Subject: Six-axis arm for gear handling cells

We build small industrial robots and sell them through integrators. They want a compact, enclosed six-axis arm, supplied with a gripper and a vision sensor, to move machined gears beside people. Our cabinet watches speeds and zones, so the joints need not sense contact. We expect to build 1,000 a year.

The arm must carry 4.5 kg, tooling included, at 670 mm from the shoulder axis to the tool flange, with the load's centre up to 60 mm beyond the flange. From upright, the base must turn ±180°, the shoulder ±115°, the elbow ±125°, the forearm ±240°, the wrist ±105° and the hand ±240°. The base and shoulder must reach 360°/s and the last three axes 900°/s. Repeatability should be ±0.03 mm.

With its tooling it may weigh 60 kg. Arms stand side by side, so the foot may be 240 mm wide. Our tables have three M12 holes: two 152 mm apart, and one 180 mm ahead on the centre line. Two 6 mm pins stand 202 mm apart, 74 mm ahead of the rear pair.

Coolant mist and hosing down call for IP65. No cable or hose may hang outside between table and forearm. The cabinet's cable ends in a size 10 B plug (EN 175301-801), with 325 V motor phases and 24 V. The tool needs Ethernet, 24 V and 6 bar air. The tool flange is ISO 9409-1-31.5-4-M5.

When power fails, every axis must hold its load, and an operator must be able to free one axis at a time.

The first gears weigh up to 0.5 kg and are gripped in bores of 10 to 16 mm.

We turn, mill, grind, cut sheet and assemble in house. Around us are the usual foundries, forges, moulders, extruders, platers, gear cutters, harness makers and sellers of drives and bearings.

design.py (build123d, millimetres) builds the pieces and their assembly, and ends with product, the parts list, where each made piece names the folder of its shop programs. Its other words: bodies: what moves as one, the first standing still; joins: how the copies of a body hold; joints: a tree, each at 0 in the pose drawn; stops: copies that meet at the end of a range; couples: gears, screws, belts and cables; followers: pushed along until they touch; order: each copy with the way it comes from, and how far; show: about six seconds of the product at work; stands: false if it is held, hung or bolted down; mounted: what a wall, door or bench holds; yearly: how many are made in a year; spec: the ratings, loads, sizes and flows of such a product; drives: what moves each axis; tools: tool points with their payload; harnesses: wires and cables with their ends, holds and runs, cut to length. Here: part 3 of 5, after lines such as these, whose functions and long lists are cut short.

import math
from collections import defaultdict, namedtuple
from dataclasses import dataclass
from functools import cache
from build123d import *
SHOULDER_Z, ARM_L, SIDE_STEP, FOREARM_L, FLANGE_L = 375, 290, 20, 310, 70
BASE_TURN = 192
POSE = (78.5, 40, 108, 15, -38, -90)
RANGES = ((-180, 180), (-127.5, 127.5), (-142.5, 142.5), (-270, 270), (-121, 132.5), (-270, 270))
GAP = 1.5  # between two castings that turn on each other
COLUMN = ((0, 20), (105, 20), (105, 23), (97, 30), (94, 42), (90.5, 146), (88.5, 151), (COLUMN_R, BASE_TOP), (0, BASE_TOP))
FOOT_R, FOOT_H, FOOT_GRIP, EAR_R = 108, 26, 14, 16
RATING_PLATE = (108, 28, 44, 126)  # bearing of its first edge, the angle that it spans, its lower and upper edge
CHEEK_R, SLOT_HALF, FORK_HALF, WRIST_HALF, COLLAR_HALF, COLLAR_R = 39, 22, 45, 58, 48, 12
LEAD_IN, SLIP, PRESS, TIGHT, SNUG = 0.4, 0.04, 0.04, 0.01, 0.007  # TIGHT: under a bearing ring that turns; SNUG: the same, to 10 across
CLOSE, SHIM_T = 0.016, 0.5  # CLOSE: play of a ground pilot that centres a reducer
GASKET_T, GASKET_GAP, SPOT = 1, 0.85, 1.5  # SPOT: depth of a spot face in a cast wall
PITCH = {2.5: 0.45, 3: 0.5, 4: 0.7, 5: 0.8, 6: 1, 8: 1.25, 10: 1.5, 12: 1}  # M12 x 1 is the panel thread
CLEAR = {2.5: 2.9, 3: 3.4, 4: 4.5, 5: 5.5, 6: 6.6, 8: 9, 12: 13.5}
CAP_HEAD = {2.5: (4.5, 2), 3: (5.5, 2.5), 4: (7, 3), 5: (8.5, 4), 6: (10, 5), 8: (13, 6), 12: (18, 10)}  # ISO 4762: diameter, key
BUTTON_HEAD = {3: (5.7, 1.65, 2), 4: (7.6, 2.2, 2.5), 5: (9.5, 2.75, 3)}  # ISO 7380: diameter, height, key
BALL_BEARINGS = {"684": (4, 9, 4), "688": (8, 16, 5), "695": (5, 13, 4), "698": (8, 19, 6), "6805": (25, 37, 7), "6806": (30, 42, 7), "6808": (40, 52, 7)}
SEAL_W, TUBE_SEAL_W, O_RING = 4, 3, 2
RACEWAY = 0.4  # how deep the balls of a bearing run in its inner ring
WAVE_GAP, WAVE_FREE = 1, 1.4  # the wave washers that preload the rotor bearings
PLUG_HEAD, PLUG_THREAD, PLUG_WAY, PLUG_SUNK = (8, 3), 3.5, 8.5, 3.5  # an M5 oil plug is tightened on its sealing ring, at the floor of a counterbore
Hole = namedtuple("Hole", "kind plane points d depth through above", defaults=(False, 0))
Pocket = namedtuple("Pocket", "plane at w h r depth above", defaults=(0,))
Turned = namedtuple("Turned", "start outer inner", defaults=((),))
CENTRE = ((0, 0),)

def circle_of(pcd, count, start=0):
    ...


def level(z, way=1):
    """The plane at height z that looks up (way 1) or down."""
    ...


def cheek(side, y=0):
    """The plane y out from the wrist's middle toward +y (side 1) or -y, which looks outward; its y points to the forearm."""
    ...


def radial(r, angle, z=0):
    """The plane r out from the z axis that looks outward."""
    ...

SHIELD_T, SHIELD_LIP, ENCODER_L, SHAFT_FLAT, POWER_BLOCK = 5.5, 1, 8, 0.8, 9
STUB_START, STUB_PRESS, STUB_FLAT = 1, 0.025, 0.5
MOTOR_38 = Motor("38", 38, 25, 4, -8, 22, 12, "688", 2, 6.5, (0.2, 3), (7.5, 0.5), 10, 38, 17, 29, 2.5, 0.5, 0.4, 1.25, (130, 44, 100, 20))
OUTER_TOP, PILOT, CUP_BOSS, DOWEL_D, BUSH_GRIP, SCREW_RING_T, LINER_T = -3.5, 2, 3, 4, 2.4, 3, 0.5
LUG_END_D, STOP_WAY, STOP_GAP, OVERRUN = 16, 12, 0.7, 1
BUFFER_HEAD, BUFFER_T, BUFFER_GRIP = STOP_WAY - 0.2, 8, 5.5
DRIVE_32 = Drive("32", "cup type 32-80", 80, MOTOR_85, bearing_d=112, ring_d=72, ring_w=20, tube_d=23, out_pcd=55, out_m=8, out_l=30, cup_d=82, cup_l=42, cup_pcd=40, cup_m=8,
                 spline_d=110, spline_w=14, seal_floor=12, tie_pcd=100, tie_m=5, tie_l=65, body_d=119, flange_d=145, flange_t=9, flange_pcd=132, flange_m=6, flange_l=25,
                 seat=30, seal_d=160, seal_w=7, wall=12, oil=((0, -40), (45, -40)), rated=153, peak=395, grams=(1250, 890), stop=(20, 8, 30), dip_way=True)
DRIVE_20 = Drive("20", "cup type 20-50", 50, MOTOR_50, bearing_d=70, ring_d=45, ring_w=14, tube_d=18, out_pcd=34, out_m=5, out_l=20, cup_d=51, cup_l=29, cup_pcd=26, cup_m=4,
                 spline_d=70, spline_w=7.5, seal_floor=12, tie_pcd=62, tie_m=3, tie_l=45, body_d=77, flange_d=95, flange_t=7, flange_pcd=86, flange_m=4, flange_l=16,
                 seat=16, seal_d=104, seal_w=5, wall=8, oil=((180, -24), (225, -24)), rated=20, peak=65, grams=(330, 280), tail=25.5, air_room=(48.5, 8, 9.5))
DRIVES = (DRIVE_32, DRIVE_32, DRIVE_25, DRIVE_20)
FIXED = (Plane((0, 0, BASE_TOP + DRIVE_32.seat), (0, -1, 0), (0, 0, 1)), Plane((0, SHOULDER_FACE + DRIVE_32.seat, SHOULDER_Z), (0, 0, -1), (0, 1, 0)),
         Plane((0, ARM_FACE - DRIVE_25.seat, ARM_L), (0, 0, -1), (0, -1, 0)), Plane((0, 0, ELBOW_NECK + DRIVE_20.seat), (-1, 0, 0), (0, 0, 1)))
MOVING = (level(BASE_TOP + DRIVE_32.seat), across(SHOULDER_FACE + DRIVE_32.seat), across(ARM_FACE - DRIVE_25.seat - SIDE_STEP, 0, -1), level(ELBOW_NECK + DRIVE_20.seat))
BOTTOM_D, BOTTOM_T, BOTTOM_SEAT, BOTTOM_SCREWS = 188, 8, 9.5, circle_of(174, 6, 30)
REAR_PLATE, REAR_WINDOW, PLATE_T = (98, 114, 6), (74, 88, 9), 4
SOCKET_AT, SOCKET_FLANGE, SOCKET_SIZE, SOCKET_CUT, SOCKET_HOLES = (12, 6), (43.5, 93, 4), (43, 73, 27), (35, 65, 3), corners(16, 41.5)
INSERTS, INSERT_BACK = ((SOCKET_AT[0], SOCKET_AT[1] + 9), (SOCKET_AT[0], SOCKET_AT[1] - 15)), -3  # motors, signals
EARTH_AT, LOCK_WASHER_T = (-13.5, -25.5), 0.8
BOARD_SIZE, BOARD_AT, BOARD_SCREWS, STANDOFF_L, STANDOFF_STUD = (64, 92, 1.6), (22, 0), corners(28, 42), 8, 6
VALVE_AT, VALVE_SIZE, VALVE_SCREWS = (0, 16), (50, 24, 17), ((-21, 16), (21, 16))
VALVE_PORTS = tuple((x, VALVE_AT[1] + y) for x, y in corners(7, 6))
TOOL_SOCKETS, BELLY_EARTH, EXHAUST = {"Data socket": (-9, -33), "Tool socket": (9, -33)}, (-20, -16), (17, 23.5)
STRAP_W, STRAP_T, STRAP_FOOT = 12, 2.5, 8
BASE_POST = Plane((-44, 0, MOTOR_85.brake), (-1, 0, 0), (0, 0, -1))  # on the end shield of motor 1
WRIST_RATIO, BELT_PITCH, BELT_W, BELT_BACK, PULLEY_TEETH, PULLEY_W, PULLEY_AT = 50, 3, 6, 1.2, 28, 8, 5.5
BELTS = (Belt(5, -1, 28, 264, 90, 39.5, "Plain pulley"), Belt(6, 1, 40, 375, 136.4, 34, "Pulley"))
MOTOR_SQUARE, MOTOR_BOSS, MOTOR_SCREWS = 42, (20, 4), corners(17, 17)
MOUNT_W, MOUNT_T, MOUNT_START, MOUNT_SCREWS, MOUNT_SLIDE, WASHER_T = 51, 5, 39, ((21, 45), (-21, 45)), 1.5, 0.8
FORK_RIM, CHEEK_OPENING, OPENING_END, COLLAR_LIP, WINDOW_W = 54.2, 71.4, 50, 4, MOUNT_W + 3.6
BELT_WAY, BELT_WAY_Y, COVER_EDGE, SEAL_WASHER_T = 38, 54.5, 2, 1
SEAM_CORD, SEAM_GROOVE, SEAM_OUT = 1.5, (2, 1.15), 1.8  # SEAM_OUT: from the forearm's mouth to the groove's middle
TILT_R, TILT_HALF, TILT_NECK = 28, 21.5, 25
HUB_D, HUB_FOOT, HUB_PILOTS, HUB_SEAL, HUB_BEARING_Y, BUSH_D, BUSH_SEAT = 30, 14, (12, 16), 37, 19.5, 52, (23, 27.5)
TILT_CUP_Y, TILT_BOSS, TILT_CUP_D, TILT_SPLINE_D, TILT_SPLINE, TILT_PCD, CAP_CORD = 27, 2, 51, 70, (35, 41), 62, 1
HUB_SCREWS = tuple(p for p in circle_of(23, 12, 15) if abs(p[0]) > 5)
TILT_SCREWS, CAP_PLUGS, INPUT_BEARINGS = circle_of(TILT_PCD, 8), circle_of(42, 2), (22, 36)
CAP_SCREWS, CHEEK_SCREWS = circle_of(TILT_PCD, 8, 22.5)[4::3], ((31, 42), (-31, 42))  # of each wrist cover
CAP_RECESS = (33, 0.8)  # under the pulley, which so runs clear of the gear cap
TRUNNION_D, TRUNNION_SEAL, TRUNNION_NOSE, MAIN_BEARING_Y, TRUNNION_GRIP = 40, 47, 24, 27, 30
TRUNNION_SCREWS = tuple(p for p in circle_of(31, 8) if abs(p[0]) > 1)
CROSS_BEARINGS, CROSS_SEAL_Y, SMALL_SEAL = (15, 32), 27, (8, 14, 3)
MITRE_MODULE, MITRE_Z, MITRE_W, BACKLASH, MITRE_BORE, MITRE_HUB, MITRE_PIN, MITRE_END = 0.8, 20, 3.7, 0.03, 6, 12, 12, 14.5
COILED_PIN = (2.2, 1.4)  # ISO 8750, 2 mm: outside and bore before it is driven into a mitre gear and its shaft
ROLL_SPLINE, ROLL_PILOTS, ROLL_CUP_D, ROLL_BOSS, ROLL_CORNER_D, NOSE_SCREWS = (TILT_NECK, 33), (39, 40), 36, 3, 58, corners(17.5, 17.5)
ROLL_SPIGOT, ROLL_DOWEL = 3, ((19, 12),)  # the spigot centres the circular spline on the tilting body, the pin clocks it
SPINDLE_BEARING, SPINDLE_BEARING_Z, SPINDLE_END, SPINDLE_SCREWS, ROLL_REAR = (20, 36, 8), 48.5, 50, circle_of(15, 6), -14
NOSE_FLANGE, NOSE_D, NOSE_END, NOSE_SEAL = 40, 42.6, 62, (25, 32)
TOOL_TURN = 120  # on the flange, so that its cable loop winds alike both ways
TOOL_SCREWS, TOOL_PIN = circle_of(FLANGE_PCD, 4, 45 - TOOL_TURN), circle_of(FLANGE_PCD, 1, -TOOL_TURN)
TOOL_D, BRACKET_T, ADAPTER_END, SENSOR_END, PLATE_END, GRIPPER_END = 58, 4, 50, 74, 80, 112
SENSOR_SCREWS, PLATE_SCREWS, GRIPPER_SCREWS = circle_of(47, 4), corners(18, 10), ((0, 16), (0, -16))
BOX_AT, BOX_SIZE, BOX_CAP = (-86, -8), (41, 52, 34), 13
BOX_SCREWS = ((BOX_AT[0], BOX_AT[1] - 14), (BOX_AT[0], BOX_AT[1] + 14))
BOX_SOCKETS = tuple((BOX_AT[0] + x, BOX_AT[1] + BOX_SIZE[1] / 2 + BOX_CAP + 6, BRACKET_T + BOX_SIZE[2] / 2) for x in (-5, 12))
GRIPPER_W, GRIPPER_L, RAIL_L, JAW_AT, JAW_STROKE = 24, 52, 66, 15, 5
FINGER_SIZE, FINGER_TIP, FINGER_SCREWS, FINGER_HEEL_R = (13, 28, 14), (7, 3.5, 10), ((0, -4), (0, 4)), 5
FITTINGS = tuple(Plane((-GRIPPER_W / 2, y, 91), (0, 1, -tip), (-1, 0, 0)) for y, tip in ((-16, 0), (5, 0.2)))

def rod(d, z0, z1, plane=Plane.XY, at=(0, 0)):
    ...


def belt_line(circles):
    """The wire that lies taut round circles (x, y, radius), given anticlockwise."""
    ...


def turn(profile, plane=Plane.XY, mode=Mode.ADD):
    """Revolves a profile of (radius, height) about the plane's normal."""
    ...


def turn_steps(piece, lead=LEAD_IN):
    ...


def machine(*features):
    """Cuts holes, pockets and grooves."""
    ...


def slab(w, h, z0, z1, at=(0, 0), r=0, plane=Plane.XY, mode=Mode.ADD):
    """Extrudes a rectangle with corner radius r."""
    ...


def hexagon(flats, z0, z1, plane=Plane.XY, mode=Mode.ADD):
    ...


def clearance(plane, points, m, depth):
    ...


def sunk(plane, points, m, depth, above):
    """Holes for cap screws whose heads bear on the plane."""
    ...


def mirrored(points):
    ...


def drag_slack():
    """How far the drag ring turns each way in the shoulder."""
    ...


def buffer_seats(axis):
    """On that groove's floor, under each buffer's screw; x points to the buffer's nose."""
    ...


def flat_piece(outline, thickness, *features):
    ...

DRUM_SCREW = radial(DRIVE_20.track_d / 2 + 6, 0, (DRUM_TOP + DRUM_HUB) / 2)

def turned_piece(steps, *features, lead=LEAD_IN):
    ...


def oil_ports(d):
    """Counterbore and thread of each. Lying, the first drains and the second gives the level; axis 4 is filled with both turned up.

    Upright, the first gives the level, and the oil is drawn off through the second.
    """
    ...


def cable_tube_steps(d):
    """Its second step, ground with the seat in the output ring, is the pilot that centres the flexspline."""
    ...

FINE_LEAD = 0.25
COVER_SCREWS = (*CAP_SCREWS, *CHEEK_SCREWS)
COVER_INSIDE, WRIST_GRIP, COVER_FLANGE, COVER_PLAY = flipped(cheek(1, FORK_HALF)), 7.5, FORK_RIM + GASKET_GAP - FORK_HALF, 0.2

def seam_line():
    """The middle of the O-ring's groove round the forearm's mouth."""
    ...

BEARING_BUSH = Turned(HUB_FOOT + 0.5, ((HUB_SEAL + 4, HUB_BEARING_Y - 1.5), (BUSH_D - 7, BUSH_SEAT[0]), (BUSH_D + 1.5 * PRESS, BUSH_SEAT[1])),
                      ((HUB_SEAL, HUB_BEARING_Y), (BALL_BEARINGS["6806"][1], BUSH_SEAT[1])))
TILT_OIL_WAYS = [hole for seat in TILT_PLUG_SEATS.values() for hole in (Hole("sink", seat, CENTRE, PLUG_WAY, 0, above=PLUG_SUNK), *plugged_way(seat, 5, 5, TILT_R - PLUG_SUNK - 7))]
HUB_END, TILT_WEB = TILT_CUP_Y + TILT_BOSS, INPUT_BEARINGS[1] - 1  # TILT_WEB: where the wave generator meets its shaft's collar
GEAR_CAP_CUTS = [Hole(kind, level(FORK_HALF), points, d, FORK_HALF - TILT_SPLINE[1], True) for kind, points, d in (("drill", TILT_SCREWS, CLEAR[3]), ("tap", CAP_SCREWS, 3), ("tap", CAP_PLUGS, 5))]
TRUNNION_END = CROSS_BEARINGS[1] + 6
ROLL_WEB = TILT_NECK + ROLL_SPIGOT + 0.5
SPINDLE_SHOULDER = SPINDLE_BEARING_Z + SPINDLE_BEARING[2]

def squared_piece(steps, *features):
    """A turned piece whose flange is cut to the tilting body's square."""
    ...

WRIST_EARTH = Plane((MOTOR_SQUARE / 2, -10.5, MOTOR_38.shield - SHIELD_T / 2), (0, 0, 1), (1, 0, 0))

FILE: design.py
def make_base_board():
    w, h, t = BOARD_SIZE
    with BuildPart() as board:
        slab(w, h, 0, t)
        machine(Hole("drill", level(t), BOARD_SCREWS, 3.2, t, True))
    return board.part


# ================================================================ bought parts
def tube(outside, inside, z0, z1, plane=Plane.XY, mode=Mode.ADD):
    turn(((inside / 2, z0), (outside / 2, z0), (outside / 2, z1), (inside / 2, z1)), plane, mode)


def threads(*holes):
    """The tapped holes of a piece, as the product lists them."""
    return [{"male": False, "d": h.d, "pitch": PITCH[h.d], "from": list(h.plane.from_local_coords((*p, 0))), "to": list(h.plane.from_local_coords((*p, -h.depth)))}
            for h in holes if isinstance(h, Hole) and h.kind == "tap" for p in h.points]


def stud(d, length):
    return [{"male": True, "d": d, "pitch": PITCH[d], "from": [0, 0, 0], "to": [0, 0, -length]}]


def make_screw(m, length):
    head, key = CAP_HEAD[m]
    with BuildPart() as screw:
        turn_steps(Turned(-length, ((m, 0), (head, m))), m / 10)
        hexagon(key, 0.45 * m, m, mode=Mode.SUBTRACT)
    return screw.part


def make_foot_screw():
    # It ends at the table's face; its thread in the table is left off
    return make_screw(12, FOOT_GRIP)


def make_button_screw(m, length):
    head, height, key = BUTTON_HEAD[m]
    with BuildPart() as screw:
        turn(((0, -length), (0.4 * m, -length), (m / 2, 0.1 * m - length), (m / 2, 0), (head / 2, 0), (head / 2, 0.15 * height), (0.42 * head, 0.55 * height), (0.22 * head, height), (0, height)))
        hexagon(key, 0.35 * height, height, mode=Mode.SUBTRACT)
    return screw.part


def make_screw_plug(m, length):
    with BuildPart() as plug:
        turn_steps(Turned(-length, ((m, 0),)))
        hexagon(m / 2, -0.4 * length, 0, mode=Mode.SUBTRACT)
    return plug.part


def make_oil_plug():
    """With its sealing ring, as it is squeezed."""
    head, height = PLUG_HEAD
    with BuildPart() as plug:
        turn_steps(Turned(-PLUG_THREAD, ((5, 0), (head - 0.4, 0.8), (head, height))), FINE_LEAD)
        hexagon(3, 0.5, height, mode=Mode.SUBTRACT)
    return plug.part


def make_pin(d, length):
    return turned_piece(Turned(0, ((d, length),)), lead=d / 10)


def make_coiled_pin():
    outside, bore = COILED_PIN
    return turned_piece(Turned(0, ((outside, MITRE_HUB),), ((bore, MITRE_HUB),)), lead=0.15)


def make_ring(inside, outside, width):
    with BuildPart() as ring:
        tube(outside, inside, 0, width)
    return ring.part


def make_shim(inside, outside):
    return make_ring(inside + 0.1, outside - 0.1, SHIM_T)


def race_d(number):
    bore, outside, _ = BALL_BEARINGS[number]
    return bore + 0.32 * (outside - bore)


def make_inner_ring(number):
    bore, _, width = BALL_BEARINGS[number]
    race, a, b = race_d(number), 0.35 * width - 0.05, 0.65 * width + 0.05
    return turned_piece(Turned(0, ((race, a), (race - 2 * RACEWAY, b), (race, width)), ((bore, width),)), lead=0.1)


def make_outer_ring(number):
    """With its balls and shields, which lie below the ring's faces."""
    _, outside, width = BALL_BEARINGS[number]
    shield, race = 0.55 * outside + 0.45 * race_d(number), race_d(number) + 0.1
    inside = ((shield, 0.4), (race, 0.35 * width), (race - 2 * RACEWAY, 0.65 * width), (race, width - 0.4), (shield, width))
    return turned_piece(Turned(0, ((outside, width),), inside), lead=0.15)


def make_lip_seal(shaft, bore, width, dust_lip=False):
    a, b = shaft / 2, bore / 2
    heel = ((a + 0.7, 1.4), (a, 0.5), (a, 0)) if dust_lip else ((a + 0.5, 0),)
    with BuildPart() as seal:
        turn((*heel, (b, 0), (b, width), (b - 1, width), (b - 1, 1.2), (a + 1.3, 1.2), (a + 1.3, width - 0.5), (a, width - 0.5), (a, width - 1.5)))
    return seal.part


def make_shaft_seal(m):
    return make_lip_seal(m.journal, m.seal_d, SEAL_W)


def make_joint_seal(d):
    return make_lip_seal(d.flange_d, d.seal_d, d.seal_w, dust_lip=True)


def make_tube_seal(d):
    return make_lip_seal(d.track_d, d.motor.journal, TUBE_SEAL_W)


def make_tube_liner(d):
    return make_ring(d.tube_bore - 2 * LINER_T - 0.1, d.tube_bore - 0.1, d.tube_top - cable_tube_steps(d).start - 0.1)


def make_tube_bush(d):
    """A bell mouth on each end of the cable tube, which also keeps the liner in."""
    bore, r, grip = d.tube_bore / 2 - LINER_T, d.track_d / 2, d.track_d / 2 - PRESS
    with BuildPart() as bush:
        with BuildSketch(Plane.XZ):
            with BuildLine():
                Polyline((r + 1.7, 0), (r + 1.7, BUSH_GRIP), (grip, BUSH_GRIP), (grip, 0), (bore, 0))
                ThreePointArc((bore, 0), ((bore + r + 1.7) / 2, -1.6), (r + 1.7, 0))
            make_face()
        revolve(axis=Axis.Z)
    return bush.part


def make_wave_washer(m):
    t, waves = m.wave
    rim = lambda d: Edge.make_spline([(x, y, (WAVE_FREE - t) / 2 * math.cos(waves * math.atan2(y, x)) - t / 2) for x, y in circle_of(d, 8 * waves)], periodic=True, parameters=list(range(8 * waves + 1)))
    with BuildPart() as washer:
        add(Solid.extrude(Face.make_surface_from_curves(rim(m.bearing_d - 4.5), rim(m.bearing_d - 0.5)), (0, 0, t)))
    return washer.part


def make_retaining_ring(m):
    d, width = m.groove
    with BuildPart() as ring:
        tube(d + 4 * (m.journal - d), d, 0, width - 0.03)
        slab(d, d / 6, 0, width, (d / 2, 0), mode=Mode.SUBTRACT)
    return ring.part


def make_o_ring(bore, cord=O_RING):
    """For a gland in a bore of this size."""
    with BuildPart() as ring:
        Torus((bore - 0.75 * cord) / 2, cord / 2)
    return ring.part


def make_seam_ring():
    w, h, r = seam_line()
    with BuildPart() as ring:
        with BuildSketch(mode=Mode.PRIVATE) as line:
            RectangleRounded(w, h, r)
        with BuildSketch(Plane.XZ):
            with Locations((w / 2, 0)):
                Circle(SEAM_CORD / 2)
        sweep(path=line.wire())
    return ring.part


def output_ring_holes(d):
    return [Hole("tap", level(0), d.out_points, d.out_m, d.ring_w - 4, True), Hole("tap", level(-d.ring_w, -1), d.cup_points, d.cup_m, 1.5 * d.cup_m + 1.5, True),
            Hole("ream", level(0), d.out_dowel, DOWEL_D, 5.5, True)]


def make_output_ring(d):
    return turned_piece(Turned(-d.ring_w, ((d.ring_d, 4 - d.ring_w), (d.ring_d + 6, OUTER_TOP - 3), (d.ring_d - SLIP, 0)), ((d.tube_d, 0),)), *output_ring_holes(d))


def make_bearing_ring(d):
    steps = Turned(d.outer_end, ((d.bearing_d, OUTER_TOP),), ((d.ring_d + 0.1, 3.95 - d.ring_w), (d.ring_d + 6.1, OUTER_TOP - 2.95), (d.ring_d + 0.1, OUTER_TOP)))
    return turned_piece(steps, *sunk(level(OUTER_TOP - d.tie_m), d.tie_points, d.tie_m, d.ring_w, d.tie_m))


def make_flexspline(d):
    boss, r = -d.ring_w - CUP_BOSS, d.cup_pcd / 2 + d.cup_m
    with BuildPart() as cup:
        turn(((d.tube_d / 2, -d.ring_w), (r, -d.ring_w), (r, boss + 0.6), (d.cup_d / 2, boss + 0.6), (d.cup_d / 2, d.motor_z + 0.5), (d.cup_d / 2 - 0.7, d.motor_z + 0.5),
              (d.cup_d / 2 - 0.7, boss), (d.tube_d / 2, boss)))
        machine(clearance(level(-d.ring_w), d.cup_points, d.cup_m, CUP_BOSS))
    return cup.part


def make_circular_spline(d):
    """A dip way goes through one more hole on its screw circle, and a notch in its face."""
    notches = [Pocket(radial((d.tie_pcd + CLEAR[d.tie_m]) / 2 + 0.5, d.oil[1][0]), (0, 0), 6, 8, 0, (d.spline_d - d.cup_d) / 2)] * d.dip_way
    steps = Turned(0, ((d.spline_d, d.spline_w),), ((d.cup_d + 0.2, d.spline_w),))
    return turned_piece(steps, clearance(level(d.spline_w), d.tie_points + d.dip_points, d.tie_m, d.spline_w), *notches)


def flatted_bore(d, flat_at, z0, z1):
    with BuildSketch(level(z0)) as bore:
        Circle(d / 2)
        split(bisect_by=Plane.YZ.offset(flat_at), keep=Keep.BOTTOM)
    extrude(bore.sketch, z1 - z0, mode=Mode.SUBTRACT)


def hub_bore(m, z0, z1):
    """Cuts the bore that takes a rotor shaft's end: the flat carries the torque, retaining compound fills the play."""
    flatted_bore(m.hub_d + SLIP, m.hub_d / 2 - SHAFT_FLAT, z0, z1)


def make_wave_generator(d):
    m, top = d.motor, d.seal_floor + TUBE_SEAL_W
    with BuildPart() as generator:
        turn_steps(Turned(STUB_START, ((d.cup_d - 1.6, d.spline_w), (m.journal + 4, top)), ((0, d.seal_floor), (m.journal, top))))
        flatted_bore(m.stub_d, m.stub_d / 2 - STUB_FLAT, 0, top)
    return generator.part


def make_tilt_flexspline():
    r, boss, mouth = TILT_CUP_D / 2, HUB_D / 2 + 1.5, TILT_SPLINE[1] - 0.5
    with BuildPart() as cup:
        turn(((HUB_PILOTS[1] / 2, TILT_CUP_Y), (boss, TILT_CUP_Y), (boss, HUB_END - 0.6), (r, HUB_END - 0.6), (r, mouth), (r - 0.7, mouth), (r - 0.7, HUB_END), (HUB_PILOTS[1] / 2, HUB_END)))
        machine(clearance(level(HUB_END), HUB_SCREWS, 3, TILT_BOSS))
    return cup.part


def make_tilt_spline():
    start, end = TILT_SPLINE
    return turned_piece(Turned(start, ((TILT_SPLINE_D, end),), ((TILT_CUP_D + 0.2, end),)), clearance(level(end), TILT_SCREWS, 3, end - start))


def make_tilt_generator():
    face = TILT_SPLINE[1] - 0.7
    with BuildPart() as generator:
        turn_steps(Turned(HUB_END + 0.6, ((14, HUB_END + 3.7), (30, TILT_WEB), (TILT_CUP_D - 1.6, face)), ((0, TILT_WEB), (22, face))))
        hub_bore(MOTOR_38, HUB_END, face)
    return generator.part


def make_roll_flexspline():
    r, floor, pilot = ROLL_CUP_D / 2, SPINDLE_BEARING_Z - ROLL_BOSS, (SPINDLE_BEARING[0] - CLOSE) / 2
    with BuildPart() as cup:
        turn(((5, SPINDLE_END), (pilot, SPINDLE_END), (pilot, SPINDLE_BEARING_Z), (12, SPINDLE_BEARING_Z), (12, floor + 0.6), (r, floor + 0.6), (r, ROLL_WEB), (r - 0.6, ROLL_WEB), (r - 0.6, floor), (5, floor)))
        machine(clearance(level(SPINDLE_END), SPINDLE_SCREWS, 3, SPINDLE_END - floor))
    return cup.part


def make_roll_spline():
    start, end = ROLL_SPLINE
    steps = Turned(start, ((ROLL_CORNER_D, end), (ROLL_PILOTS[1] - CLOSE, end + PILOT)), ((ROLL_PILOTS[0], start + ROLL_SPIGOT + 0.2), (ROLL_CUP_D + 0.2, end + PILOT)))
    return squared_piece(steps, clearance(level(end), NOSE_SCREWS, 3, end - start), Hole("drill", level(end), ROLL_DOWEL, 2 + SLIP, end - start, True))


def make_roll_generator():
    with BuildPart() as generator:
        turn_steps(Turned(ROLL_WEB, ((ROLL_CUP_D - 1.4, ROLL_WEB + 6), (14, ROLL_WEB + 9))))
        hub_bore(MOTOR_38, ROLL_WEB, ROLL_WEB + 9)
    return generator.part

def make_spindle_ring(outer):
    bore, outside, width = SPINDLE_BEARING
    return make_ring(27.1, outside, width) if outer else make_ring(bore, 27, width)


def pulley_d(teeth):
    """Over the teeth, which is 0.76 less than the belt's pitch line."""
    return teeth * BELT_PITCH / math.pi - 0.76


def make_pulley(teeth, flanged=False):
    """One pulley of each stage has flanges, and the belt slides on over the other."""
    d, flange = pulley_d(teeth), 0.6 * flanged
    with BuildPart() as pulley:
        with BuildSketch():
            Circle(d / 2)
            with PolarLocations(d / 2 - 0.3, teeth):
                Circle(0.95, mode=Mode.SUBTRACT)
        extrude(amount=PULLEY_W)
        for z in (0, PULLEY_W - flange) if flange else ():
            tube(d + 3.5, 0, z, z + flange)
        hub_bore(MOTOR_38, 0, PULLEY_W)
    return pulley.part


def make_belt(belt):
    # Its teeth are not drawn
    line = lambda grow: Face(belt_line([(0, 0, pulley_d(PULLEY_TEETH) / 2 + grow), (*belt.motor_at, pulley_d(belt.teeth) / 2 + grow)]))
    with BuildSketch() as outline:
        add(line(BELT_BACK))
        add(line(0), mode=Mode.SUBTRACT)
    return flat_piece(outline.sketch, BELT_W)


def socket(mouth, size, cavity):
    """A connector housing on a unit, which looks along +x."""
    face = Plane(mouth, (0, 1, 0), (1, 0, 0))
    slab(*size[:2], -size[2], 0, plane=face)
    slab(*cavity[:2], -cavity[2], 0, plane=face, mode=Mode.SUBTRACT)


def make_stator(m):
    with BuildPart() as stator:
        tube(m.stator_d, m.rotor_d + 1, m.stack_end, m.stack_top)
        tube(m.stator_d - 3, m.rotor_d + 2, m.stack_end - m.winding, m.stack_top + m.winding)
        socket(m.power_socket, (POWER_BLOCK, POWER_BLOCK, 7.1), (7.1, 7.1, 6.1))
        slab(4, 6, m.stack_end - m.winding, m.stack_end, (m.stator_d / 2 - 1.5, 0))
    return stator.part


def make_rotor(m):
    return turned_piece(Turned(m.stack_end, ((m.rotor_d, m.stack_top),), ((m.rotor_bore, m.stack_top),)))


def make_brake(m):
    with BuildPart() as brake:
        tube(m.brake_d, m.hub_d + 5, m.encoder, m.brake)
        tube(m.bearing_d - SLIP, m.bearing_d - 3, m.brake, m.rear_bearing)
        tube(m.brake_pcd - 5, 0, m.brake - 4.2, m.brake - 1.8, mode=Mode.SUBTRACT)
        socket(m.brake_socket, (7.5, 6, 5), (6, 4.7, 4.6))
        machine(clearance(level(m.brake), m.brake_points, m.brake_m, m.brake_l))
    return brake.part


def make_brake_disc(m):
    with BuildPart() as disc:
        tube(m.hub_d + 4, 0, m.encoder, m.brake)
        tube(m.brake_pcd - 6, 0, m.brake - 4, m.brake - 2)
        hub_bore(m, m.encoder, m.brake)
    return disc.part


def make_encoder(m):
    with BuildPart() as head:
        tube(m.brake_d, m.hub_d + 1, m.back, m.encoder)
        tube(m.brake_pcd - 7, 0, m.encoder - 4, m.encoder, mode=Mode.SUBTRACT)
        socket(m.encoder_socket, (9.2, 5.6, 4), (7.7, 4.4, 3.1))
        machine(*sunk(level(m.back + 3, -1), m.brake_points, m.brake_m, ENCODER_L - 3, 3))
    return head.part


def make_encoder_ring(m):
    with BuildPart() as ring:
        tube(m.brake_pcd - 8, 0, m.encoder - 3.5, m.encoder - 1)
        tube(m.hub_d + 4, 0, m.encoder - 1, m.encoder)
        hub_bore(m, m.back, m.encoder)
    return ring.part


# The mitre pair comes as a ground set from a gear cutter, as the shop has no bevel generator
def make_mitre_gear():
    """Its apex is the origin, and a tooth stands on +x."""
    slope = math.sqrt(0.5)
    length, tip, root = MITRE_MODULE * MITRE_Z * slope, MITRE_MODULE, -1.25 * MITRE_MODULE
    at = lambda h, k=1: (k * slope * (length + h), k * slope * (length - h))
    small, pressure = 1 - MITRE_W / length, math.radians(20)
    involute = lambda a: math.tan(a) - a

    def corner(h, s):
        half_tooth = (MITRE_MODULE * math.pi / 2 - BACKLASH) / (2 * length) + involute(pressure) - involute(math.acos(min(length * math.cos(pressure) / (length + h), 1)))
        return Vector(at(h)[0], 0, at(h)[1]).rotate(Axis.Z, s * math.degrees(math.pi / MITRE_Z - half_tooth / slope)) * 1.03

    heights = [root + (tip + 0.15 - root) * k / 4 for k in range(5)]
    gap = [corner(h, 1) for h in heights] + [corner(tip + 0.6, 0)] + [corner(h, -1) for h in heights[::-1]]
    gap = [p * (1.03 * length / (slope * (p.X + p.Z))) for p in gap]
    cutter = Solid(Shell([Face(Wire.make_polygon(gap)), *(Face(Wire.make_polygon([(0, 0, 0), a, b])) for a, b in zip(gap, gap[1:] + gap[:1]))]))
    rim, toe = at(root - 0.3), at(root - 0.3, small)
    with BuildPart() as gear:
        turn((toe, at(tip, small), at(tip), rim, (MITRE_HUB / 2, rim[1] + 0.5), (MITRE_HUB / 2, MITRE_END), (MITRE_BORE / 2, MITRE_END), (MITRE_BORE / 2, toe[1])))
        add([cutter.moved(Rot(0, 0, 360 * (k + 0.5) / MITRE_Z)) for k in range(MITRE_Z)], mode=Mode.SUBTRACT)
        machine(Hole("drill", radial(MITRE_HUB / 2, 0, MITRE_PIN), CENTRE, 2, MITRE_HUB, True))
    return gear.part


def make_main_socket():
    (w, h, length), (flange_w, flange_h, flange_t) = SOCKET_SIZE, SOCKET_FLANGE
    with BuildPart() as housing:
        slab(w + 5, h / 2 + 10, 14, 64, (0, -h / 4 - 7), 8)  # locking lever, which closes over the hood's lower half
        fillet(housing.edges().group_by(Axis.Z)[-1], 2)
        with BuildSketch(Plane.YZ):  # its two claws, and their pivot
            SlotArc(Edge.make_three_point_arc((-4, 19), (12, 23), (28, 19)), 8)
        extrude(amount=w / 2 + 2, both=True)
        tube(8, 0, -w / 2 - 4, w / 2 + 4, Plane((0, -14, 42), (0, 1, 0), (1, 0, 0)))
        slab(w + 0.2, h + 0.2, length, 70, r=5, mode=Mode.SUBTRACT)
        slab(flange_w, flange_h, 0, flange_t, r=4)
        slab(w, h, flange_t, length, r=5)
        slab(w - 8, h - 8, length, length + 8, r=3)
        slab(SOCKET_CUT[0] - 1, SOCKET_CUT[1] - 8, INSERT_BACK - PLATE_T, 0, r=3)
        machine(*sunk(level(flange_t), SOCKET_HOLES, 4, flange_t, 70))
    return housing.part


def make_main_plug():
    w, h, _ = SOCKET_SIZE
    with BuildPart() as hood:
        slab(w, h, 0, 40, r=5)
        fillet(hood.edges().group_by(Axis.Z)[-1], 3)
        slab(w - 7.9, h - 7.9, 0, 8, r=3, mode=Mode.SUBTRACT)
        gland = Plane((0, 18, 40))
        hexagon(24, -1, 5, gland)
        tube(22, 14, 5, 9, gland)
        hexagon(24, 9, 17, gland)
        tube(14, 0, 5, 17, gland, Mode.SUBTRACT)
    return hood.part


def make_rating_plate():
    bearing, span, low, high = RATING_PLATE
    (r0, z0), (r1, z1) = COLUMN[4:6]
    on_column = lambda z, lift: (r0 + (r1 - r0) * (z - z0) / (z1 - z0) + lift, z)
    with BuildPart() as plate:
        with BuildSketch(Plane.XZ.rotated((0, 0, bearing))):
            Polygon(on_column(low, 0.03), on_column(low, 0.5), on_column(high, 0.5), on_column(high, 0.03), align=None)
        revolve(axis=Axis.Z, revolution_arc=span)
    return plate.part


def panel_part(behind, front, bore=0, depth=0, insert=0):
    """A fitting that screws into an M12 x 1 panel hole; front: (diameter, height) of its steps over the hexagon."""
    with BuildPart() as part:
        turn_steps(Turned(-behind, ((10.5, -PLATE_T - 2), (12, 0), *front)))
        hexagon(14, 0, 3)
        if bore:
            tube(bore, insert, front[-1][1] - depth, front[-1][1], mode=Mode.SUBTRACT)
    return part.part


M12_MOUTH, PANEL_DEPTH = 13, 12


M12_KEYWAYS = {"A": (45,), "D": (135, 225)}  # the codings of IEC 61076-2-101


def key_insert(mouth, coding):
    for angle in M12_KEYWAYS[coding]:
        slab(2, 1.5, -9, 0, (4, 0), plane=Plane(mouth.location * Rot(0, 0, angle)), mode=Mode.SUBTRACT)


def make_m12_socket(coding):
    with BuildPart() as body:
        add(panel_part(PANEL_DEPTH - 5, ((12, M12_MOUTH),), 10, 9, 8))
        key_insert(level(M12_MOUTH), coding)
    return body.part


def make_brake_selector():
    return panel_part(PANEL_DEPTH, ((6, 5), (13, 15)))


def make_brake_button():
    return panel_part(PANEL_DEPTH, ((12, 4), (8, 6)))


def make_air_inlet():
    return panel_part(PANEL_DEPTH, ((10, 10), (8, 12)), 4, 12 + PANEL_DEPTH)


def make_relief_valve():
    return panel_part(PLATE_T + 4, ((13, 10),), 11, 3, 8)


VALVE_HOLES = Hole("tap", level(0), VALVE_SCREWS, 4, 9, True)
VALVE_SOCKET = (-14, VALVE_AT[1] - VALVE_SIZE[1] / 2, -13)
VALVE_INLET = (17, VALVE_AT[1] - VALVE_SIZE[1] / 2, -13)
PORT_TOP = 13
EXHAUST_PORT = Hole("tap", level(PLATE_T + 2), (EXHAUST,), 3, 5, True)


def make_valve_block():
    w, h, t = VALVE_SIZE
    with BuildPart() as block:
        slab(w, h, -9, 0, VALVE_AT, 2)
        for y in (-6.5, 6.5):
            slab(w - 6, 11, -t, -9, (0, VALVE_AT[1] + y), 1)
        add([rod(5, 0, EXHAUST_PORT.plane.origin.Z, at=EXHAUST), *(rod(8, 0, PORT_TOP, at=p) for p in VALVE_PORTS)])
        machine(VALVE_HOLES, EXHAUST_PORT, Hole("drill", level(PORT_TOP), VALVE_PORTS, 4, PORT_TOP), Hole("drill", Plane(VALVE_INLET, (1, 0, 0), (0, -1, 0)), CENTRE, 4, 8),
                Pocket(Plane(VALVE_SOCKET, (1, 0, 0), (0, -1, 0)), (0, 0), 6.4, 4.4, 0, 3.1))
    return block.part


def make_silencer():
    with BuildPart() as silencer:
        turn_steps(Turned(-3, ((3, 0), (5, 9)), ((1.2, 7), (0, 9))), 0.2)
        hexagon(5.5, 0, 2.5)
        tube(1.2, 0, 0, 2.5, mode=Mode.SUBTRACT)
    return silencer.part


def make_blanking_plug():
    return turned_piece(Turned(-12, ((4, 0), (6, 4))))


SADDLE_H = 7


def make_tie_saddle():
    with BuildPart() as saddle:
        tube(11, 0, 0, 2)
        slab(13, 8, 2, SADDLE_H, r=1)
        slab(13, 4, 3.8, 5.5, mode=Mode.SUBTRACT)
        machine(*sunk(level(2), CENTRE, 3, 2, SADDLE_H))
    return saddle.part


SENSOR_HOLES = Hole("tap", level(SENSOR_END), PLATE_SCREWS, 4, 8, True)
BOX_HOLES = Hole("tap", level(BRACKET_T, -1), mirrored(BOX_SCREWS), 4, 9, True)
GRIPPER_HOLES = [Hole("tap", level(PLATE_END, -1), GRIPPER_SCREWS, 4, 7.5, True), *(Hole("tap", port, CENTRE, 5, 5, True) for port in FITTINGS)]
JAW_HOLES = Hole("tap", level(0), FINGER_SCREWS, 3, 6.5, True)


def make_collision_guard():
    steps = Turned(ADAPTER_END, ((TOOL_D - 3, ADAPTER_END + 5), (TOOL_D + 2, ADAPTER_END + 12), (TOOL_D - 2, ADAPTER_END + 14), (TOOL_D, SENSOR_END)))
    return turned_piece(steps, SENSOR_HOLES, *sunk(level(ADAPTER_END + 5), SENSOR_SCREWS, 4, 5, 20))


def make_sensor_box():
    (w, length, h), (x, y) = BOX_SIZE, BOX_AT
    with BuildPart() as box:
        slab(w, length, BRACKET_T, BRACKET_T + h, BOX_AT)
        chamfer(box.edges().filter_by(Axis.Y), 2.5)
        slab(12, 14, BRACKET_T + h - 16, BRACKET_T + h - 3, (x + w / 2 + 4, y + 12), 2)
        slab(w - 8, 6, BRACKET_T + 4, BRACKET_T + h - 4, (x, y + length / 2), mode=Mode.SUBTRACT)
        machine(BOX_HOLES)
    return box.part


def make_sensor_box_cap():
    (w, length, h), (x, y) = BOX_SIZE, BOX_AT
    with BuildPart() as cap:
        slab(w + 3, BOX_CAP, BRACKET_T + 0.5, BRACKET_T + h + 1, (x, y + (length + BOX_CAP) / 2))
        fillet(cap.edges().filter_by(Axis.Y), 3)
        slab(w - 8, 6, BRACKET_T + 4, BRACKET_T + h - 4, (x, y + length / 2))
        for at, coding in zip(BOX_SOCKETS, "DA"):
            mouth = Plane(at, (1, 0, 0), (0, 1, 0))
            tube(12, 0, -7, 0, mouth)
            tube(10, 8, -9, 0, mouth, Mode.SUBTRACT)
            key_insert(mouth, coding)
    return cap.part


def make_gripper():
    with BuildPart() as body:
        slab(GRIPPER_W, GRIPPER_L, PLATE_END, GRIPPER_END - 12, r=3)
        slab(GRIPPER_W + 4, RAIL_L, GRIPPER_END - 12, GRIPPER_END, r=2)
        for s in (1, -1):
            at = (0, s * (JAW_AT + JAW_STROKE / 2))
            slab(14.1, 18 + JAW_STROKE, GRIPPER_END - 8.05, GRIPPER_END - 3.95, at, mode=Mode.SUBTRACT)
            slab(10.1, 18 + JAW_STROKE, GRIPPER_END - 4, GRIPPER_END, at, mode=Mode.SUBTRACT)
        machine(*GRIPPER_HOLES, Hole("sink", Plane((-GRIPPER_W / 2 - 2, 0, GRIPPER_END - 6), (0, 1, 0), (-1, 0, 0)), ((-18, 0), (18, 0)), 5, 3))
        flank_face = Plane((-GRIPPER_W / 2, 0, GRIPPER_END - 15), (0, 1, 0), (-1, 0, 0))
        machine(Hole("sink", flank_face, ((11, 0), (16, 0)), 2.5, 3), *(Pocket(flank_face, (y, 3), 1.6, 10, 0.7, 1) for y in (-9, -5)),  # switch mounts
                Pocket(flank_face.offset(2), (0, -9), RAIL_L - 6, 6, 1, 0.6))
    return body.part


def make_jaw():
    with BuildPart() as jaw:
        slab(14, 18, -9, -5)
        slab(10, 18, -5, 0)
        machine(JAW_HOLES)
    return jaw.part


FITTING_MOUTH = (13, 0, 9)


def make_elbow_fitting():
    with BuildPart() as fitting:
        turn_steps(Turned(-4, ((5, 0), (7, 3), (9, 14))))
        hexagon(8, 0, 3)
        mouth = Plane(FITTING_MOUTH, (0, 1, 0), (1, 0, 0))
        tube(8, 0, -13, 0, mouth)
        tube(4, 0, -13, 0, mouth, Mode.SUBTRACT)
        tube(2, 0, -4, 9, mode=Mode.SUBTRACT)
    return fitting.part


POST_HOLE = Hole("tap", level(STANDOFF_L), CENTRE, 3, 6, True)


def make_board_post():
    with BuildPart() as post:
        hexagon(5, 0, STANDOFF_L)
        tube(3, 0, -STANDOFF_STUD, 0)
        machine(POST_HOLE)
    return post.part


# ================================================================ assembly
BASE = Rot(0, 0, BASE_TURN)
SHOULDER = BASE * Rot(0, 0, POSE[0])
ARM = SHOULDER * Pos(0, 0, SHOULDER_Z) * Rot(0, POSE[1], 0)
ELBOW = ARM * Pos(0, SIDE_STEP, ARM_L) * Rot(0, POSE[2], 0)
FOREARM = ELBOW * Rot(0, 0, POSE[3])
FORK = FOREARM * Pos(0, 0, FOREARM_L)
TILT = FORK * Rot(0, POSE[4], 0)
ROLL = TILT * Rot(0, 0, POSE[5])
TOOL = ROLL * Pos(0, 0, FLANGE_L) * Rot(0, 0, TOOL_TURN)
LINKS = (("base", BASE), ("shoulder", SHOULDER), ("upper arm", ARM), ("elbow", ELBOW), ("forearm", FOREARM))
UP, DOWN = (0, 0, 1), (0, 0, -1)
OVER = Rot(180, 0, 0)
PLACES, BODIES, JOINS, JOINTS, COUPLES, FOLLOWERS, STOPS, ORDER = defaultdict(list), defaultdict(list, base=[]), [], [], [], [], [], []


def point(frame, at=(0, 0, 0)):
    return [round(v, 4) for v in (frame * Pos(*at)).position]


def heading(frame, way=UP):
    return [round(v, 7) for v in (frame * Pos(*Vector(way).normalized())).position - frame.position]


def copy(piece, body, frame):
    """Places one more copy of a piece, and gives its name."""
    PLACES[piece].append(frame)
    BODIES[body].append(name := f"{piece}-{len(PLACES[piece])}")
    return name


def put(steps, names, frame, way=UP, travel=60):
    steps.append({"put": names, "from": heading(frame, way), "travel": travel} if any("put" in s for s in steps) else {"put": names})


def fit(steps, piece, body, frame, way=UP, travel=60, join=None):
    """Places a copy, and puts it in as a step of its own."""
    name = copy(piece, body, frame)
    put(steps, [name], frame, way, travel)
    if join:
        JOINS.append([name, *join])
    return name


def fit_group(steps, name, inner_steps, frame, way=UP, travel=80):
    steps.append({"group": name, "steps": inner_steps})
    put(steps, ["@" + name], frame, way, travel)


def screw_down(steps, body, face, points, m, length, kind="Screw", sunk_by=0):
    # Cap screws are class 12.9. Anaerobic compound locks all threads and seals those that go through a wall; it is not listed as a join
    names = [copy(f"{kind} M{m}x{length}", body, face * Pos(*p)) for p in points]
    put(steps, names, face, UP, length + 5 + sunk_by)
    return names


def fit_dowels(steps, body, face, points, host):
    for p in points:
        fit(steps, "Dowel 4x10", body, face * Pos(*p, -5), UP, 15, (host, "press"))


def fit_bearing(steps, number, frame, way, outer, inner, shaft, travel=60, bonded_in=None):
    """outer, inner: the bodies of its rings. The inner ring is tight on the shaft, if one is named; the outer is a push fit, or set in retaining compound."""
    names = [copy(f"Bearing {number} {ring} ring", body, frame) for ring, body in (("outer", outer), ("inner", inner))]
    if shaft:
        JOINS.append([names[1], shaft, "press"])
    if bonded_in:
        JOINS.append([names[0], f"{bonded_in}-1", "glue"])
    put(steps, names, frame, way, travel)


def fit_plugs(steps, body, frame, holes, sunk_by=0):
    """Closes the threads among these holes."""
    for hole in (h for h in holes if h.kind == "tap"):
        for at in hole.points:
            fit(steps, {5: "Oil plug", 8: "Eye plug", 10: "Casting plug"}[hole.d], body, frame * hole.plane.location * Pos(*at, -sunk_by), UP, 20)


def coming(piece):
    """The name that the next copy of a piece will have."""
    return f"{piece}-{len(PLACES[piece]) + 1}"


def hinge(name, on, moves, frame, way=UP):
    JOINTS.append({"name": name, "type": "hinge", "on": on, "moves": moves, "at": point(frame), "axis": heading(frame, way)})


def main_axis(k, on, moves, frame, way=UP):
    hinge(f"axis {k + 1}", on, moves, frame, way)
    JOINTS[-1]["range"] = [end - POSE[k] for end in RANGES[k]]


MOTORS = {}  # axis number: its motor's sizes, frame and copies
EARTHS = {}  # name of a harness end: its screw, thread and seat


def fit_earth(steps, name, body, seat, m):
    """A screw that holds only an earth lead's eye; the lead leaves along the seat's x."""
    fit(steps, f"Earth lock washer M{m}", body, seat, UP, 30)
    top = seat * Pos(0, 0, LOCK_WASHER_T)
    EARTHS[name] = (fit(steps, f"Earth stud M{m}", body, top, UP, 35), m, top)


def build_motor(steps, number, m, link, frame, size, drive=None):
    """Fills a motor housing from the rear. Each bearing is pressed on by its inner ring.

    A cartridge's wave generator is pressed on before brake and encoder, while the shaft's bare rear end can stand on the anvil.
    """
    rotor, housing = f"rotor {number}", fit(steps, f"Motor housing {size}", link, frame)
    if m is not MOTOR_38:
        fit(steps, f"Shaft seal {m.journal}", link, frame * Pos(0, 0, -SEAL_W), UP, join=(housing, "press"))
    fit(steps, f"Wave washer {m.bearing_d}", link, frame * Pos(0, 0, m.bearing_top + WAVE_GAP / 2), DOWN)
    stator = fit(steps, f"Stator {m.name}", link, frame, DOWN, join=(housing, "glue"))  # the bond fills the play of an H7/g6 fit
    shaft = fit(armature := [], f"Rotor shaft {size}", rotor, frame)
    magnets = fit(armature, f"Rotor {m.name}", rotor, frame, DOWN, 75, (shaft, "glue"))
    fit_bearing(armature, m.bearing, frame * Pos(0, 0, m.bearing_top - m.bearing_w), UP, link, rotor, shaft, 30)
    fit_group(steps, f"rotor {number}", armature, frame, DOWN)
    fit(steps, f"End shield {size}", link, frame, DOWN)
    fit_bearing(steps, m.bearing, frame * Pos(0, 0, m.rear_bearing), DOWN, link, rotor, shaft)
    fit(steps, f"Retaining ring {m.journal}", rotor, frame * Pos(0, 0, m.rear_bearing) * OVER)
    if drive:
        screw_down(steps, link, frame * Pos(0, 0, m.brake) * OVER, drive.shield_points, 3, 12)
        generator = fit(steps, f"Wave generator {size}", rotor, frame, UP, 30, (shaft, "press"))
        fit(steps, f"Tube seal {size}", rotor, frame * Pos(0, 0, drive.seal_floor), UP, 15, (generator, "press"))
    units = {}
    for fixed, turning in (("Brake", "Brake disc"), ("Encoder", "Encoder ring")):
        units[fixed], hub = copy(f"{fixed} {m.name}", link, frame), copy(f"{turning} {m.name}", rotor, frame)
        JOINS.append([hub, shaft, "glue"])
        put(steps, [units[fixed], hub], frame, DOWN, 40)
    screw_down(steps, link, frame * Pos(0, 0, m.back + 3) * OVER, m.brake_points, m.brake_m, {17: 28, 16: 25, 13: 22, 12: 22}[m.brake_l])
    hinge(f"motor {number}", link, rotor, frame)
    MOTORS[number] = dict(m=m, frame=frame, stator=stator, rotor=magnets, brake=units["Brake"], encoder=units["Encoder"])
    return shaft


def build_cartridge(k, host, casting):
    """Builds the drive of axis k + 1, screws it into the fixed link's casting, and sets the next casting on it."""
    d, (link, link_frame), (out, out_frame) = DRIVES[k], LINKS[k], LINKS[k + 1]
    fixed, moving = link_frame * FIXED[k].location, out_frame * MOVING[k].location
    motor_frame, gear, motor = fixed * Pos(0, 0, d.motor_z), [], []
    ring = copy(f"Output ring {d.name}", out, moving)
    put(gear, [copy(f"Bearing ring {d.name}", link, fixed), ring], fixed)
    # Dowel and cable tube are pressed in first, while the output ring lies with its bare back on the anvil
    fit(gear, "Dowel 4x10", out, moving * Pos(*d.out_dowel[0], -5.5), UP, 15, (ring, "press"))
    guard = fit(gear, f"Cable tube {d.name}", out, moving, UP, 150, (ring, "press"))
    cup = fit(gear, f"Flexspline {d.name}", out, moving, DOWN, 130)
    screw_down(gear, out, moving * Pos(0, 0, -d.ring_w - CUP_BOSS) * OVER, d.cup_points, d.cup_m, 2 * d.cup_m, d.cup_screw)
    housing = fit(gear, f"Gear housing {d.name}", link, fixed, DOWN, 140)
    fit(gear, f"Circular spline {d.name}", link, motor_frame, DOWN, 110)
    fit(gear, f"O-ring {d.name}", link, motor_frame * Pos(0, 0, -0.65 * O_RING), DOWN, 100)
    generator = coming(f"Wave generator {d.name}")
    build_motor(motor, k + 1, d.motor, link, motor_frame, d.name, d)
    fit_earth(motor, f"frame {k + 1}", link, motor_frame * level(d.motor.brake, -1).location * Pos(*d.earth_point), 3)
    fit_group(gear, f"motor {k + 1}", motor, fixed, DOWN, 120)
    if d is DRIVE_20:
        fit(gear, "Harness drum", out, out_frame, DOWN, 20)
        fit(gear, "Set screw M4x6", out, out_frame * DRUM_SCREW.location, UP, 15)
    tail = moving * Pos(0, 0, d.back - d.tail)
    fit(gear, f"Tube bush {d.tube_d}", out, tail, DOWN, 60, (guard, "press"))
    fit(gear, f"Tube liner {d.name}", out, tail, UP, 170)
    fit(gear, f"Tube bush {d.tube_d}", out, moving * Pos(0, 0, d.tube_top) * OVER, DOWN, 10, (guard, "press"))
    screw_down(gear, link, fixed * Pos(0, 0, OUTER_TOP - d.tie_m), d.tie_points, d.tie_m, d.tie_l)
    # The cartridge runs in oil, and flange sealant closes its clamped faces. Neither is a piece
    fit_plugs(gear, link, fixed, oil_ports(d))
    fit_dowels(ORDER, link, fixed * Pos(0, 0, -d.seat), d.flange_dowel, host)
    fit_group(ORDER, f"cartridge {k + 1}", gear, fixed, UP, 180)
    screw_down(ORDER, link, fixed * Pos(0, 0, d.flange_t - d.seat), d.flange_points, d.flange_m, d.flange_l)
    if k == 0:
        drag_ring = fit(ORDER, "Drag ring", "drag ring", out_frame * FIXED[k].offset(d.housing_top + 0.1).location, UP, 40)  # greased
    name, buffers = fit(shell := [], casting, out, out_frame), []
    for seat in buffer_seats(k) if d.stop else ():
        buffers.append(fit(shell, f"Stop buffer {d.name}", out, out_frame * seat.location, UP, 40))
        screw_down(shell, out, out_frame * seat.offset(BUFFER_GRIP).location, CENTRE, 3, 10, "Button screw", 30)
    fit(shell, f"Joint seal {d.name}", out, moving * Pos(0, 0, GAP - d.seat), DOWN, 20, (name, "press"))
    fit_group(ORDER, out, shell, moving, UP, 70)
    fit(ORDER, f"Screw ring {d.name}", out, moving * Pos(0, 0, d.wall), UP, 40)
    screw_down(ORDER, out, moving * Pos(0, 0, d.tube_top), d.out_points, d.out_m, d.out_l)
    sense = -1 if k == 2 else 1
    main_axis(k, link, out, fixed, (0, 0, sense))
    COUPLES.append({"follows": f"motor {k + 1}", "drive": f"axis {k + 1}", "ratio": -sense * d.ratio, "between": [generator, cup], "unit": True})
    if k == 0:
        hinge("drag ring", out, "drag ring", fixed)
        JOINTS[-1]["range"] = [-drag_slack(), drag_slack()]
        FOLLOWERS.append({"joint": "drag ring", "between": [drag_ring, housing], "pushed": True})
        STOPS.extend({"joint": "drag ring", "at": at, "between": [drag_ring, buffer]} for at, buffer in zip(JOINTS[-1]["range"], buffers[::-1]))
    else:
        STOPS.extend({"joint": f"axis {k + 1}", "at": s * (RANGES[k][1] + OVERRUN) - POSE[k], "between": [buffer, housing]} for s, buffer in zip((-sense, sense), buffers))
    return name


def fit_bracket(steps, piece, body, seat, length=8):
    name = fit(steps, piece, body, seat, UP, 30)
    screw_down(steps, body, seat * Pos(0, 0, STRAP_T), CENTRE, 4, length, "Button screw")
    return name


def fit_mitre(steps, body, frame, shaft):
    gear = fit(steps, "Mitre gear", body, frame, DOWN, 35)
    fit(steps, "Coiled pin 2x12", body, frame * Pos(-MITRE_HUB / 2, 0, MITRE_PIN) * Rot(0, 90, 0), UP, 30, (shaft, "press"))
    return gear


def build_tilting_body():
    """With the reducer, the bearing and the flange of axis 6."""
    body = fit(steps := [], "Tilting body", "wrist", TILT)
    fit(steps, "Shim 10x13", "wrist", TILT * Pos(0, 0, ROLL_REAR - SHIM_T))
    shaft = fit(inner := [], "Roll shaft", "roll shaft", TILT)
    mitre = fit_mitre(inner, "roll shaft", TILT, shaft)
    fit_bearing(inner, "695", TILT * Pos(0, 0, ROLL_REAR), DOWN, "wrist", "roll shaft", shaft, 10, "Tilting body")
    generator = fit(inner, "Wave generator roll", "roll shaft", TILT, UP, 35, (shaft, "glue"))
    fit_bearing(inner, "684", TILT * Pos(0, 0, SPINDLE_END), UP, "flange", "roll shaft", shaft, 10, "Tool flange")
    fit_group(steps, "roll shaft", inner, TILT, UP, 45)
    fit(steps, "Pin 2x12", "wrist", TILT * Pos(*ROLL_DOWEL[0], TILT_NECK - 5), UP, 15, (body, "press"))
    fit(steps, "Circular spline roll", "wrist", TILT, UP, 35)
    nose = fit(front := [], "Wrist nose", "wrist", TILT)
    fit(front, "Shim 32x35.5", "wrist", TILT * Pos(0, 0, SPINDLE_SHOULDER), DOWN, 30)
    fit_bearing(front, "2008", TILT * Pos(0, 0, SPINDLE_BEARING_Z), DOWN, "wrist", "flange", None, 30)
    fit(front, "Shaft seal 25", "wrist", TILT * Pos(0, 0, NOSE_END) * OVER, DOWN, 20, (nose, "press"))
    # The tool's dowel is pressed into the loose flange, so that no bearing takes the force
    flange = fit(pinned := [], "Tool flange", "flange", ROLL)
    fit(pinned, "Dowel 5x14", "flange", TOOL * Pos(*TOOL_PIN[0], -6.5), UP, 15, (flange, "press"))
    fit(pinned, "Shim 20x25", "flange", ROLL * Pos(0, 0, SPINDLE_SHOULDER), DOWN, 15)
    fit_group(front, "tool flange", pinned, ROLL, UP, 20)
    fit(front, "Shim 7x9", "flange", ROLL * Pos(0, 0, SPINDLE_END + 4), DOWN, 30)
    fit(front, "Clamp sleeve", "wrist", TILT, DOWN, 25)
    cup = fit(front, "Flexspline roll", "flange", ROLL, DOWN, 25)
    screw_down(front, "flange", ROLL * Pos(0, 0, SPINDLE_BEARING_Z - ROLL_BOSS) * OVER, SPINDLE_SCREWS, 3, 10, sunk_by=15)
    fit_group(steps, "nose", front, TILT, UP, 35)
    screw_down(steps, "wrist", TILT * Pos(0, 0, NOSE_FLANGE), NOSE_SCREWS, 3, 20, sunk_by=30)
    fit_plugs(steps, "wrist", TILT, TILT_OIL_WAYS)
    hinge("roll shaft", "wrist", "roll shaft", TILT)
    COUPLES.append({"follows": "roll shaft", "drive": "axis 6", "ratio": -WRIST_RATIO, "between": [generator, cup], "unit": True})
    return steps, mitre


def build_tilt_drive(steps):
    """The hub and reducer of axis 5; the shim on the hub preloads both of that axis's bearings."""
    fixed, moving, body = FORK * cheek(-1).location, TILT * cheek(-1).location, "input shaft"
    hub = fit(outer := [], "Tilt hub", "wrist", moving)
    fit_bearing(outer, "6806", moving * Pos(0, 0, HUB_BEARING_Y), UP, "forearm", "wrist", hub, 15)
    fit_group(steps, "tilt hub", outer, moving, UP, 40)
    fit(steps, "Shim 30x33", "wrist", moving * Pos(0, 0, TILT_CUP_Y - SHIM_T), UP, 25)
    cup = fit(steps, "Flexspline tilt", "wrist", moving, UP, 25)
    screw_down(steps, "wrist", moving * Pos(0, 0, HUB_END), HUB_SCREWS, 3, 20, sunk_by=15)
    fit(steps, "Circular spline tilt", "forearm", fixed, UP, 15)
    fit(steps, "Shim 10x13", "wrist", moving * Pos(0, 0, INPUT_BEARINGS[0] - SHIM_T), UP, 30)
    shaft = fit(inner := [], "Input shaft", body, fixed)
    generator = fit(inner, "Wave generator tilt", body, fixed, DOWN, 25, (shaft, "glue"))
    fit_bearing(inner, "695", fixed * Pos(0, 0, INPUT_BEARINGS[0]), DOWN, "wrist", body, shaft, 10, "Tilt hub")
    fit_bearing(inner, "688", fixed * Pos(0, 0, INPUT_BEARINGS[1]), UP, "forearm", body, shaft, 20)
    fit_group(steps, body, inner, fixed, UP, 30)
    cap = fit(lid := [], "Gear cap", "forearm", fixed)
    fit(lid, "Shaft seal 8", "forearm", fixed * Pos(0, 0, FORK_HALF - CAP_RECESS[1]) * OVER, DOWN, 10, (cap, "press"))
    fit(lid, "O-ring cap", "forearm", fixed * Pos(0, 0, TILT_SPLINE[1] + 0.65 * CAP_CORD), DOWN, 10)
    fit_group(steps, "gear cap", lid, fixed, UP, 25)
    screw_down(steps, "forearm", fixed * Pos(0, 0, FORK_HALF), TILT_SCREWS, 3, 16)
    fit_plugs(steps, "forearm", fixed, GEAR_CAP_CUTS[2:])
    hinge(body, "forearm", body, fixed, DOWN)
    COUPLES.append({"follows": body, "drive": "axis 5", "ratio": -WRIST_RATIO, "between": [generator, cup], "unit": True})
    return shaft


def build_cross_shaft(steps, driven_mitre):
    """From the pulley on axis 5 to the mitre pair; the inner shim sets the mesh, the outer one the end float."""
    frame, body = TILT * cheek(1).location, "cross shaft"
    spin = frame * Rot(0, 0, 180 / MITRE_Z)
    trunnion = fit(cross := [], "Trunnion", "wrist", frame)
    fit_bearing(cross, "6808", frame * Pos(0, 0, MAIN_BEARING_Y), DOWN, "forearm", "wrist", trunnion, 25, "Wrist fork")
    fit(cross, "Shaft seal 8", "wrist", frame * Pos(0, 0, CROSS_SEAL_Y + SMALL_SEAL[2]) * OVER, DOWN, 15, (trunnion, "press"))
    shaft = fit(inner := [], "Cross shaft", body, spin)
    fit(inner, "Shim 8x11", body, spin * Pos(0, 0, TRUNNION_END), DOWN, 40)
    fit_bearing(inner, "698", frame * Pos(0, 0, CROSS_BEARINGS[1]), DOWN, "wrist", body, shaft, 40)
    fit_group(cross, body, inner, frame, UP, 40)
    fit_bearing(cross, "698", frame * Pos(0, 0, CROSS_BEARINGS[0]), DOWN, "wrist", body, shaft, 20)
    fit(cross, "Shim 6x11", body, spin * Pos(0, 0, MITRE_END), DOWN, 15)
    mitre = fit_mitre(cross, body, spin, shaft)
    fit_group(steps, "trunnion", cross, frame, UP, 45)
    screw_down(steps, "wrist", frame * Pos(0, 0, TRUNNION_GRIP), TRUNNION_SCREWS, 3, 16, sunk_by=15)
    hinge(body, "wrist", body, frame)
    COUPLES.append({"follows": body, "drive": "roll shaft", "ratio": -1, "between": [mitre, driven_mitre]})
    return shaft

def build_belt_stage(steps, belt, body, shaft):
    """A motor on its sliding plate, and the belt to a shaft on axis 5. Every socket looks at the forearm's belly."""
    number, side, turned = belt.number, FORK * cheek(belt.side).location, Rot(0, 0, 90 - 90 * belt.side)
    frame = side * Pos(*belt.motor_at, belt.plate) * turned
    driven = fit(steps, f"{belt.driven} {PULLEY_TEETH}", body, PLACES[shaft.rpartition("-")[0]][-1] * Pos(0, 0, belt.pulley), UP, 15, (shaft, "glue"))
    motor_shaft = build_motor(motor := [], number, MOTOR_38, "forearm", frame, "wrist")
    fit(motor, f"Motor plate {number}", "forearm", side * Pos(0, 0, belt.plate), UP, 20)
    screw_down(motor, "forearm", frame * Pos(0, 0, MOTOR_38.brake) * OVER, MOTOR_SCREWS, 3, 50)
    driver = fit(motor, f"Pulley {belt.teeth}", f"rotor {number}", frame * Pos(0, 0, PULLEY_AT), UP, 15, (motor_shaft, "glue"))
    fit_earth(motor, f"frame {number}", "forearm", frame * WRIST_EARTH.location * Rot(0, 0, 90 + 90 * belt.side), 3)
    fit_group(steps, f"motor {number}", motor, FORK, DOWN, 90)
    top = side * Pos(0, 0, belt.plate + MOUNT_T)
    put(steps, [copy("Washer M4", "forearm", top * Pos(*p)) for p in MOUNT_SCREWS], side, UP, 25)
    screw_down(steps, "forearm", top * Pos(0, 0, WASHER_T), MOUNT_SCREWS, 4, 12, sunk_by=20)
    band = copy(f"Belt {belt.length}", "forearm", side * Pos(0, 0, belt.pulley + (PULLEY_W - BELT_W) / 2))
    steps.append({"put": [band], "in_place": "wound"})
    COUPLES.append({"follows": f"motor {number}", "drive": body, "between": [driver, driven], "belt": band})
    fit(steps, "Wrist gasket", "forearm", side * Pos(0, 0, FORK_RIM) * Rot(0, 0, 180), UP, 15)
    put(steps, [copy("Wrist cover", "forearm", FORK * turned)], side, UP, 30)
    seat = side * Pos(0, 0, FORK_HALF + WRIST_GRIP)
    put(steps, [copy("Sealing washer", "forearm", seat * Pos(*p)) for p in COVER_SCREWS], side, UP, 15)
    for points, length in ((CAP_SCREWS, 16 if belt.side > 0 else 12), (CHEEK_SCREWS, 16)):
        screw_down(steps, "forearm", seat * Pos(0, 0, SEAL_WASHER_T), points, 3, length)


def build_wrist():
    # Both reducers run in oil, and flange sealant closes the clamped faces of their hubs and splines. Neither is a piece
    fork, left = fit(steps := [], "Wrist fork", "forearm", FORK), FORK * cheek(-1).location
    bush = fit(seat := [], "Bearing bush", "forearm", left, join=(fork, "press"))
    fit(seat, "Shaft seal 30", "forearm", left * Pos(0, 0, BEARING_BUSH.start), DOWN, 10, (bush, "press"))
    fit(steps, "Shaft seal 40", "forearm", FORK * cheek(1, SLOT_HALF + 0.3).location, UP, 30, (fork, "press"))
    body_steps, driven_mitre = build_tilting_body()
    fit_group(steps, "tilting body", body_steps, TILT)
    fit_group(steps, "bearing bush", seat, left, UP, 35)
    main_axis(4, "forearm", "wrist", FORK, (0, 1, 0))
    JOINTS[-1]["after"] = {"axis 6": 62}  # the sensor box is turned to the side before the wrist tilts right back
    main_axis(5, "wrist", "flange", TOOL)
    # The belt of axis 6 passes axis 5, which so turns the flange by a fiftieth of its own angle; the controller takes that out
    cross_shaft = build_cross_shaft(steps, driven_mitre)
    build_belt_stage(steps, BELTS[0], "input shaft", build_tilt_drive(steps))
    build_belt_stage(steps, BELTS[1], "cross shaft", cross_shaft)
    return steps


def fit_plate(name, gasket, steps, body, seat, points, length=12):
    """Lays a gasket on a seat, and screws a fitted plate down on it."""
    fit(ORDER, gasket, body, seat, UP, 30)
    fit_group(ORDER, name, steps, seat, UP, 60)
    screw_down(ORDER, body, seat * Pos(0, 0, GASKET_GAP + PLATE_T), points, 4, length, "Button screw")


def fit_cover(name, body, link, seat, at, grip, points, length):
    """at: the cover's own frame in the link, without the gasket's gap."""
    lift = Pos(*(seat.z_dir * GASKET_GAP))
    fit(ORDER, f"{name} gasket", body, link * seat.location, UP, 40)
    put(ORDER, [copy(f"{name} cover", body, link * lift * at)], link * seat.location, UP, 70)
    screw_down(ORDER, body, link * seat.offset(GASKET_GAP + grip).location, points, 4, length, sunk_by=40)


def fit_saddle(steps, body, seat, length=6):
    name = fit(steps, "Tie saddle", body, seat, UP, 15)
    screw_down(steps, body, seat * Pos(0, 0, 2), CENTRE, 3, length, "Button screw")
    return name


BOTTOM = BASE * Pos(0, 0, BOTTOM_SEAT - GASKET_GAP - BOTTOM_T)
BOARD = BOTTOM * Pos(*BOARD_AT, BOTTOM_T + STANDOFF_L)
BASE_POST_SEAT = BASE * FIXED[0].offset(DRIVE_32.motor_z).location * BASE_POST.location
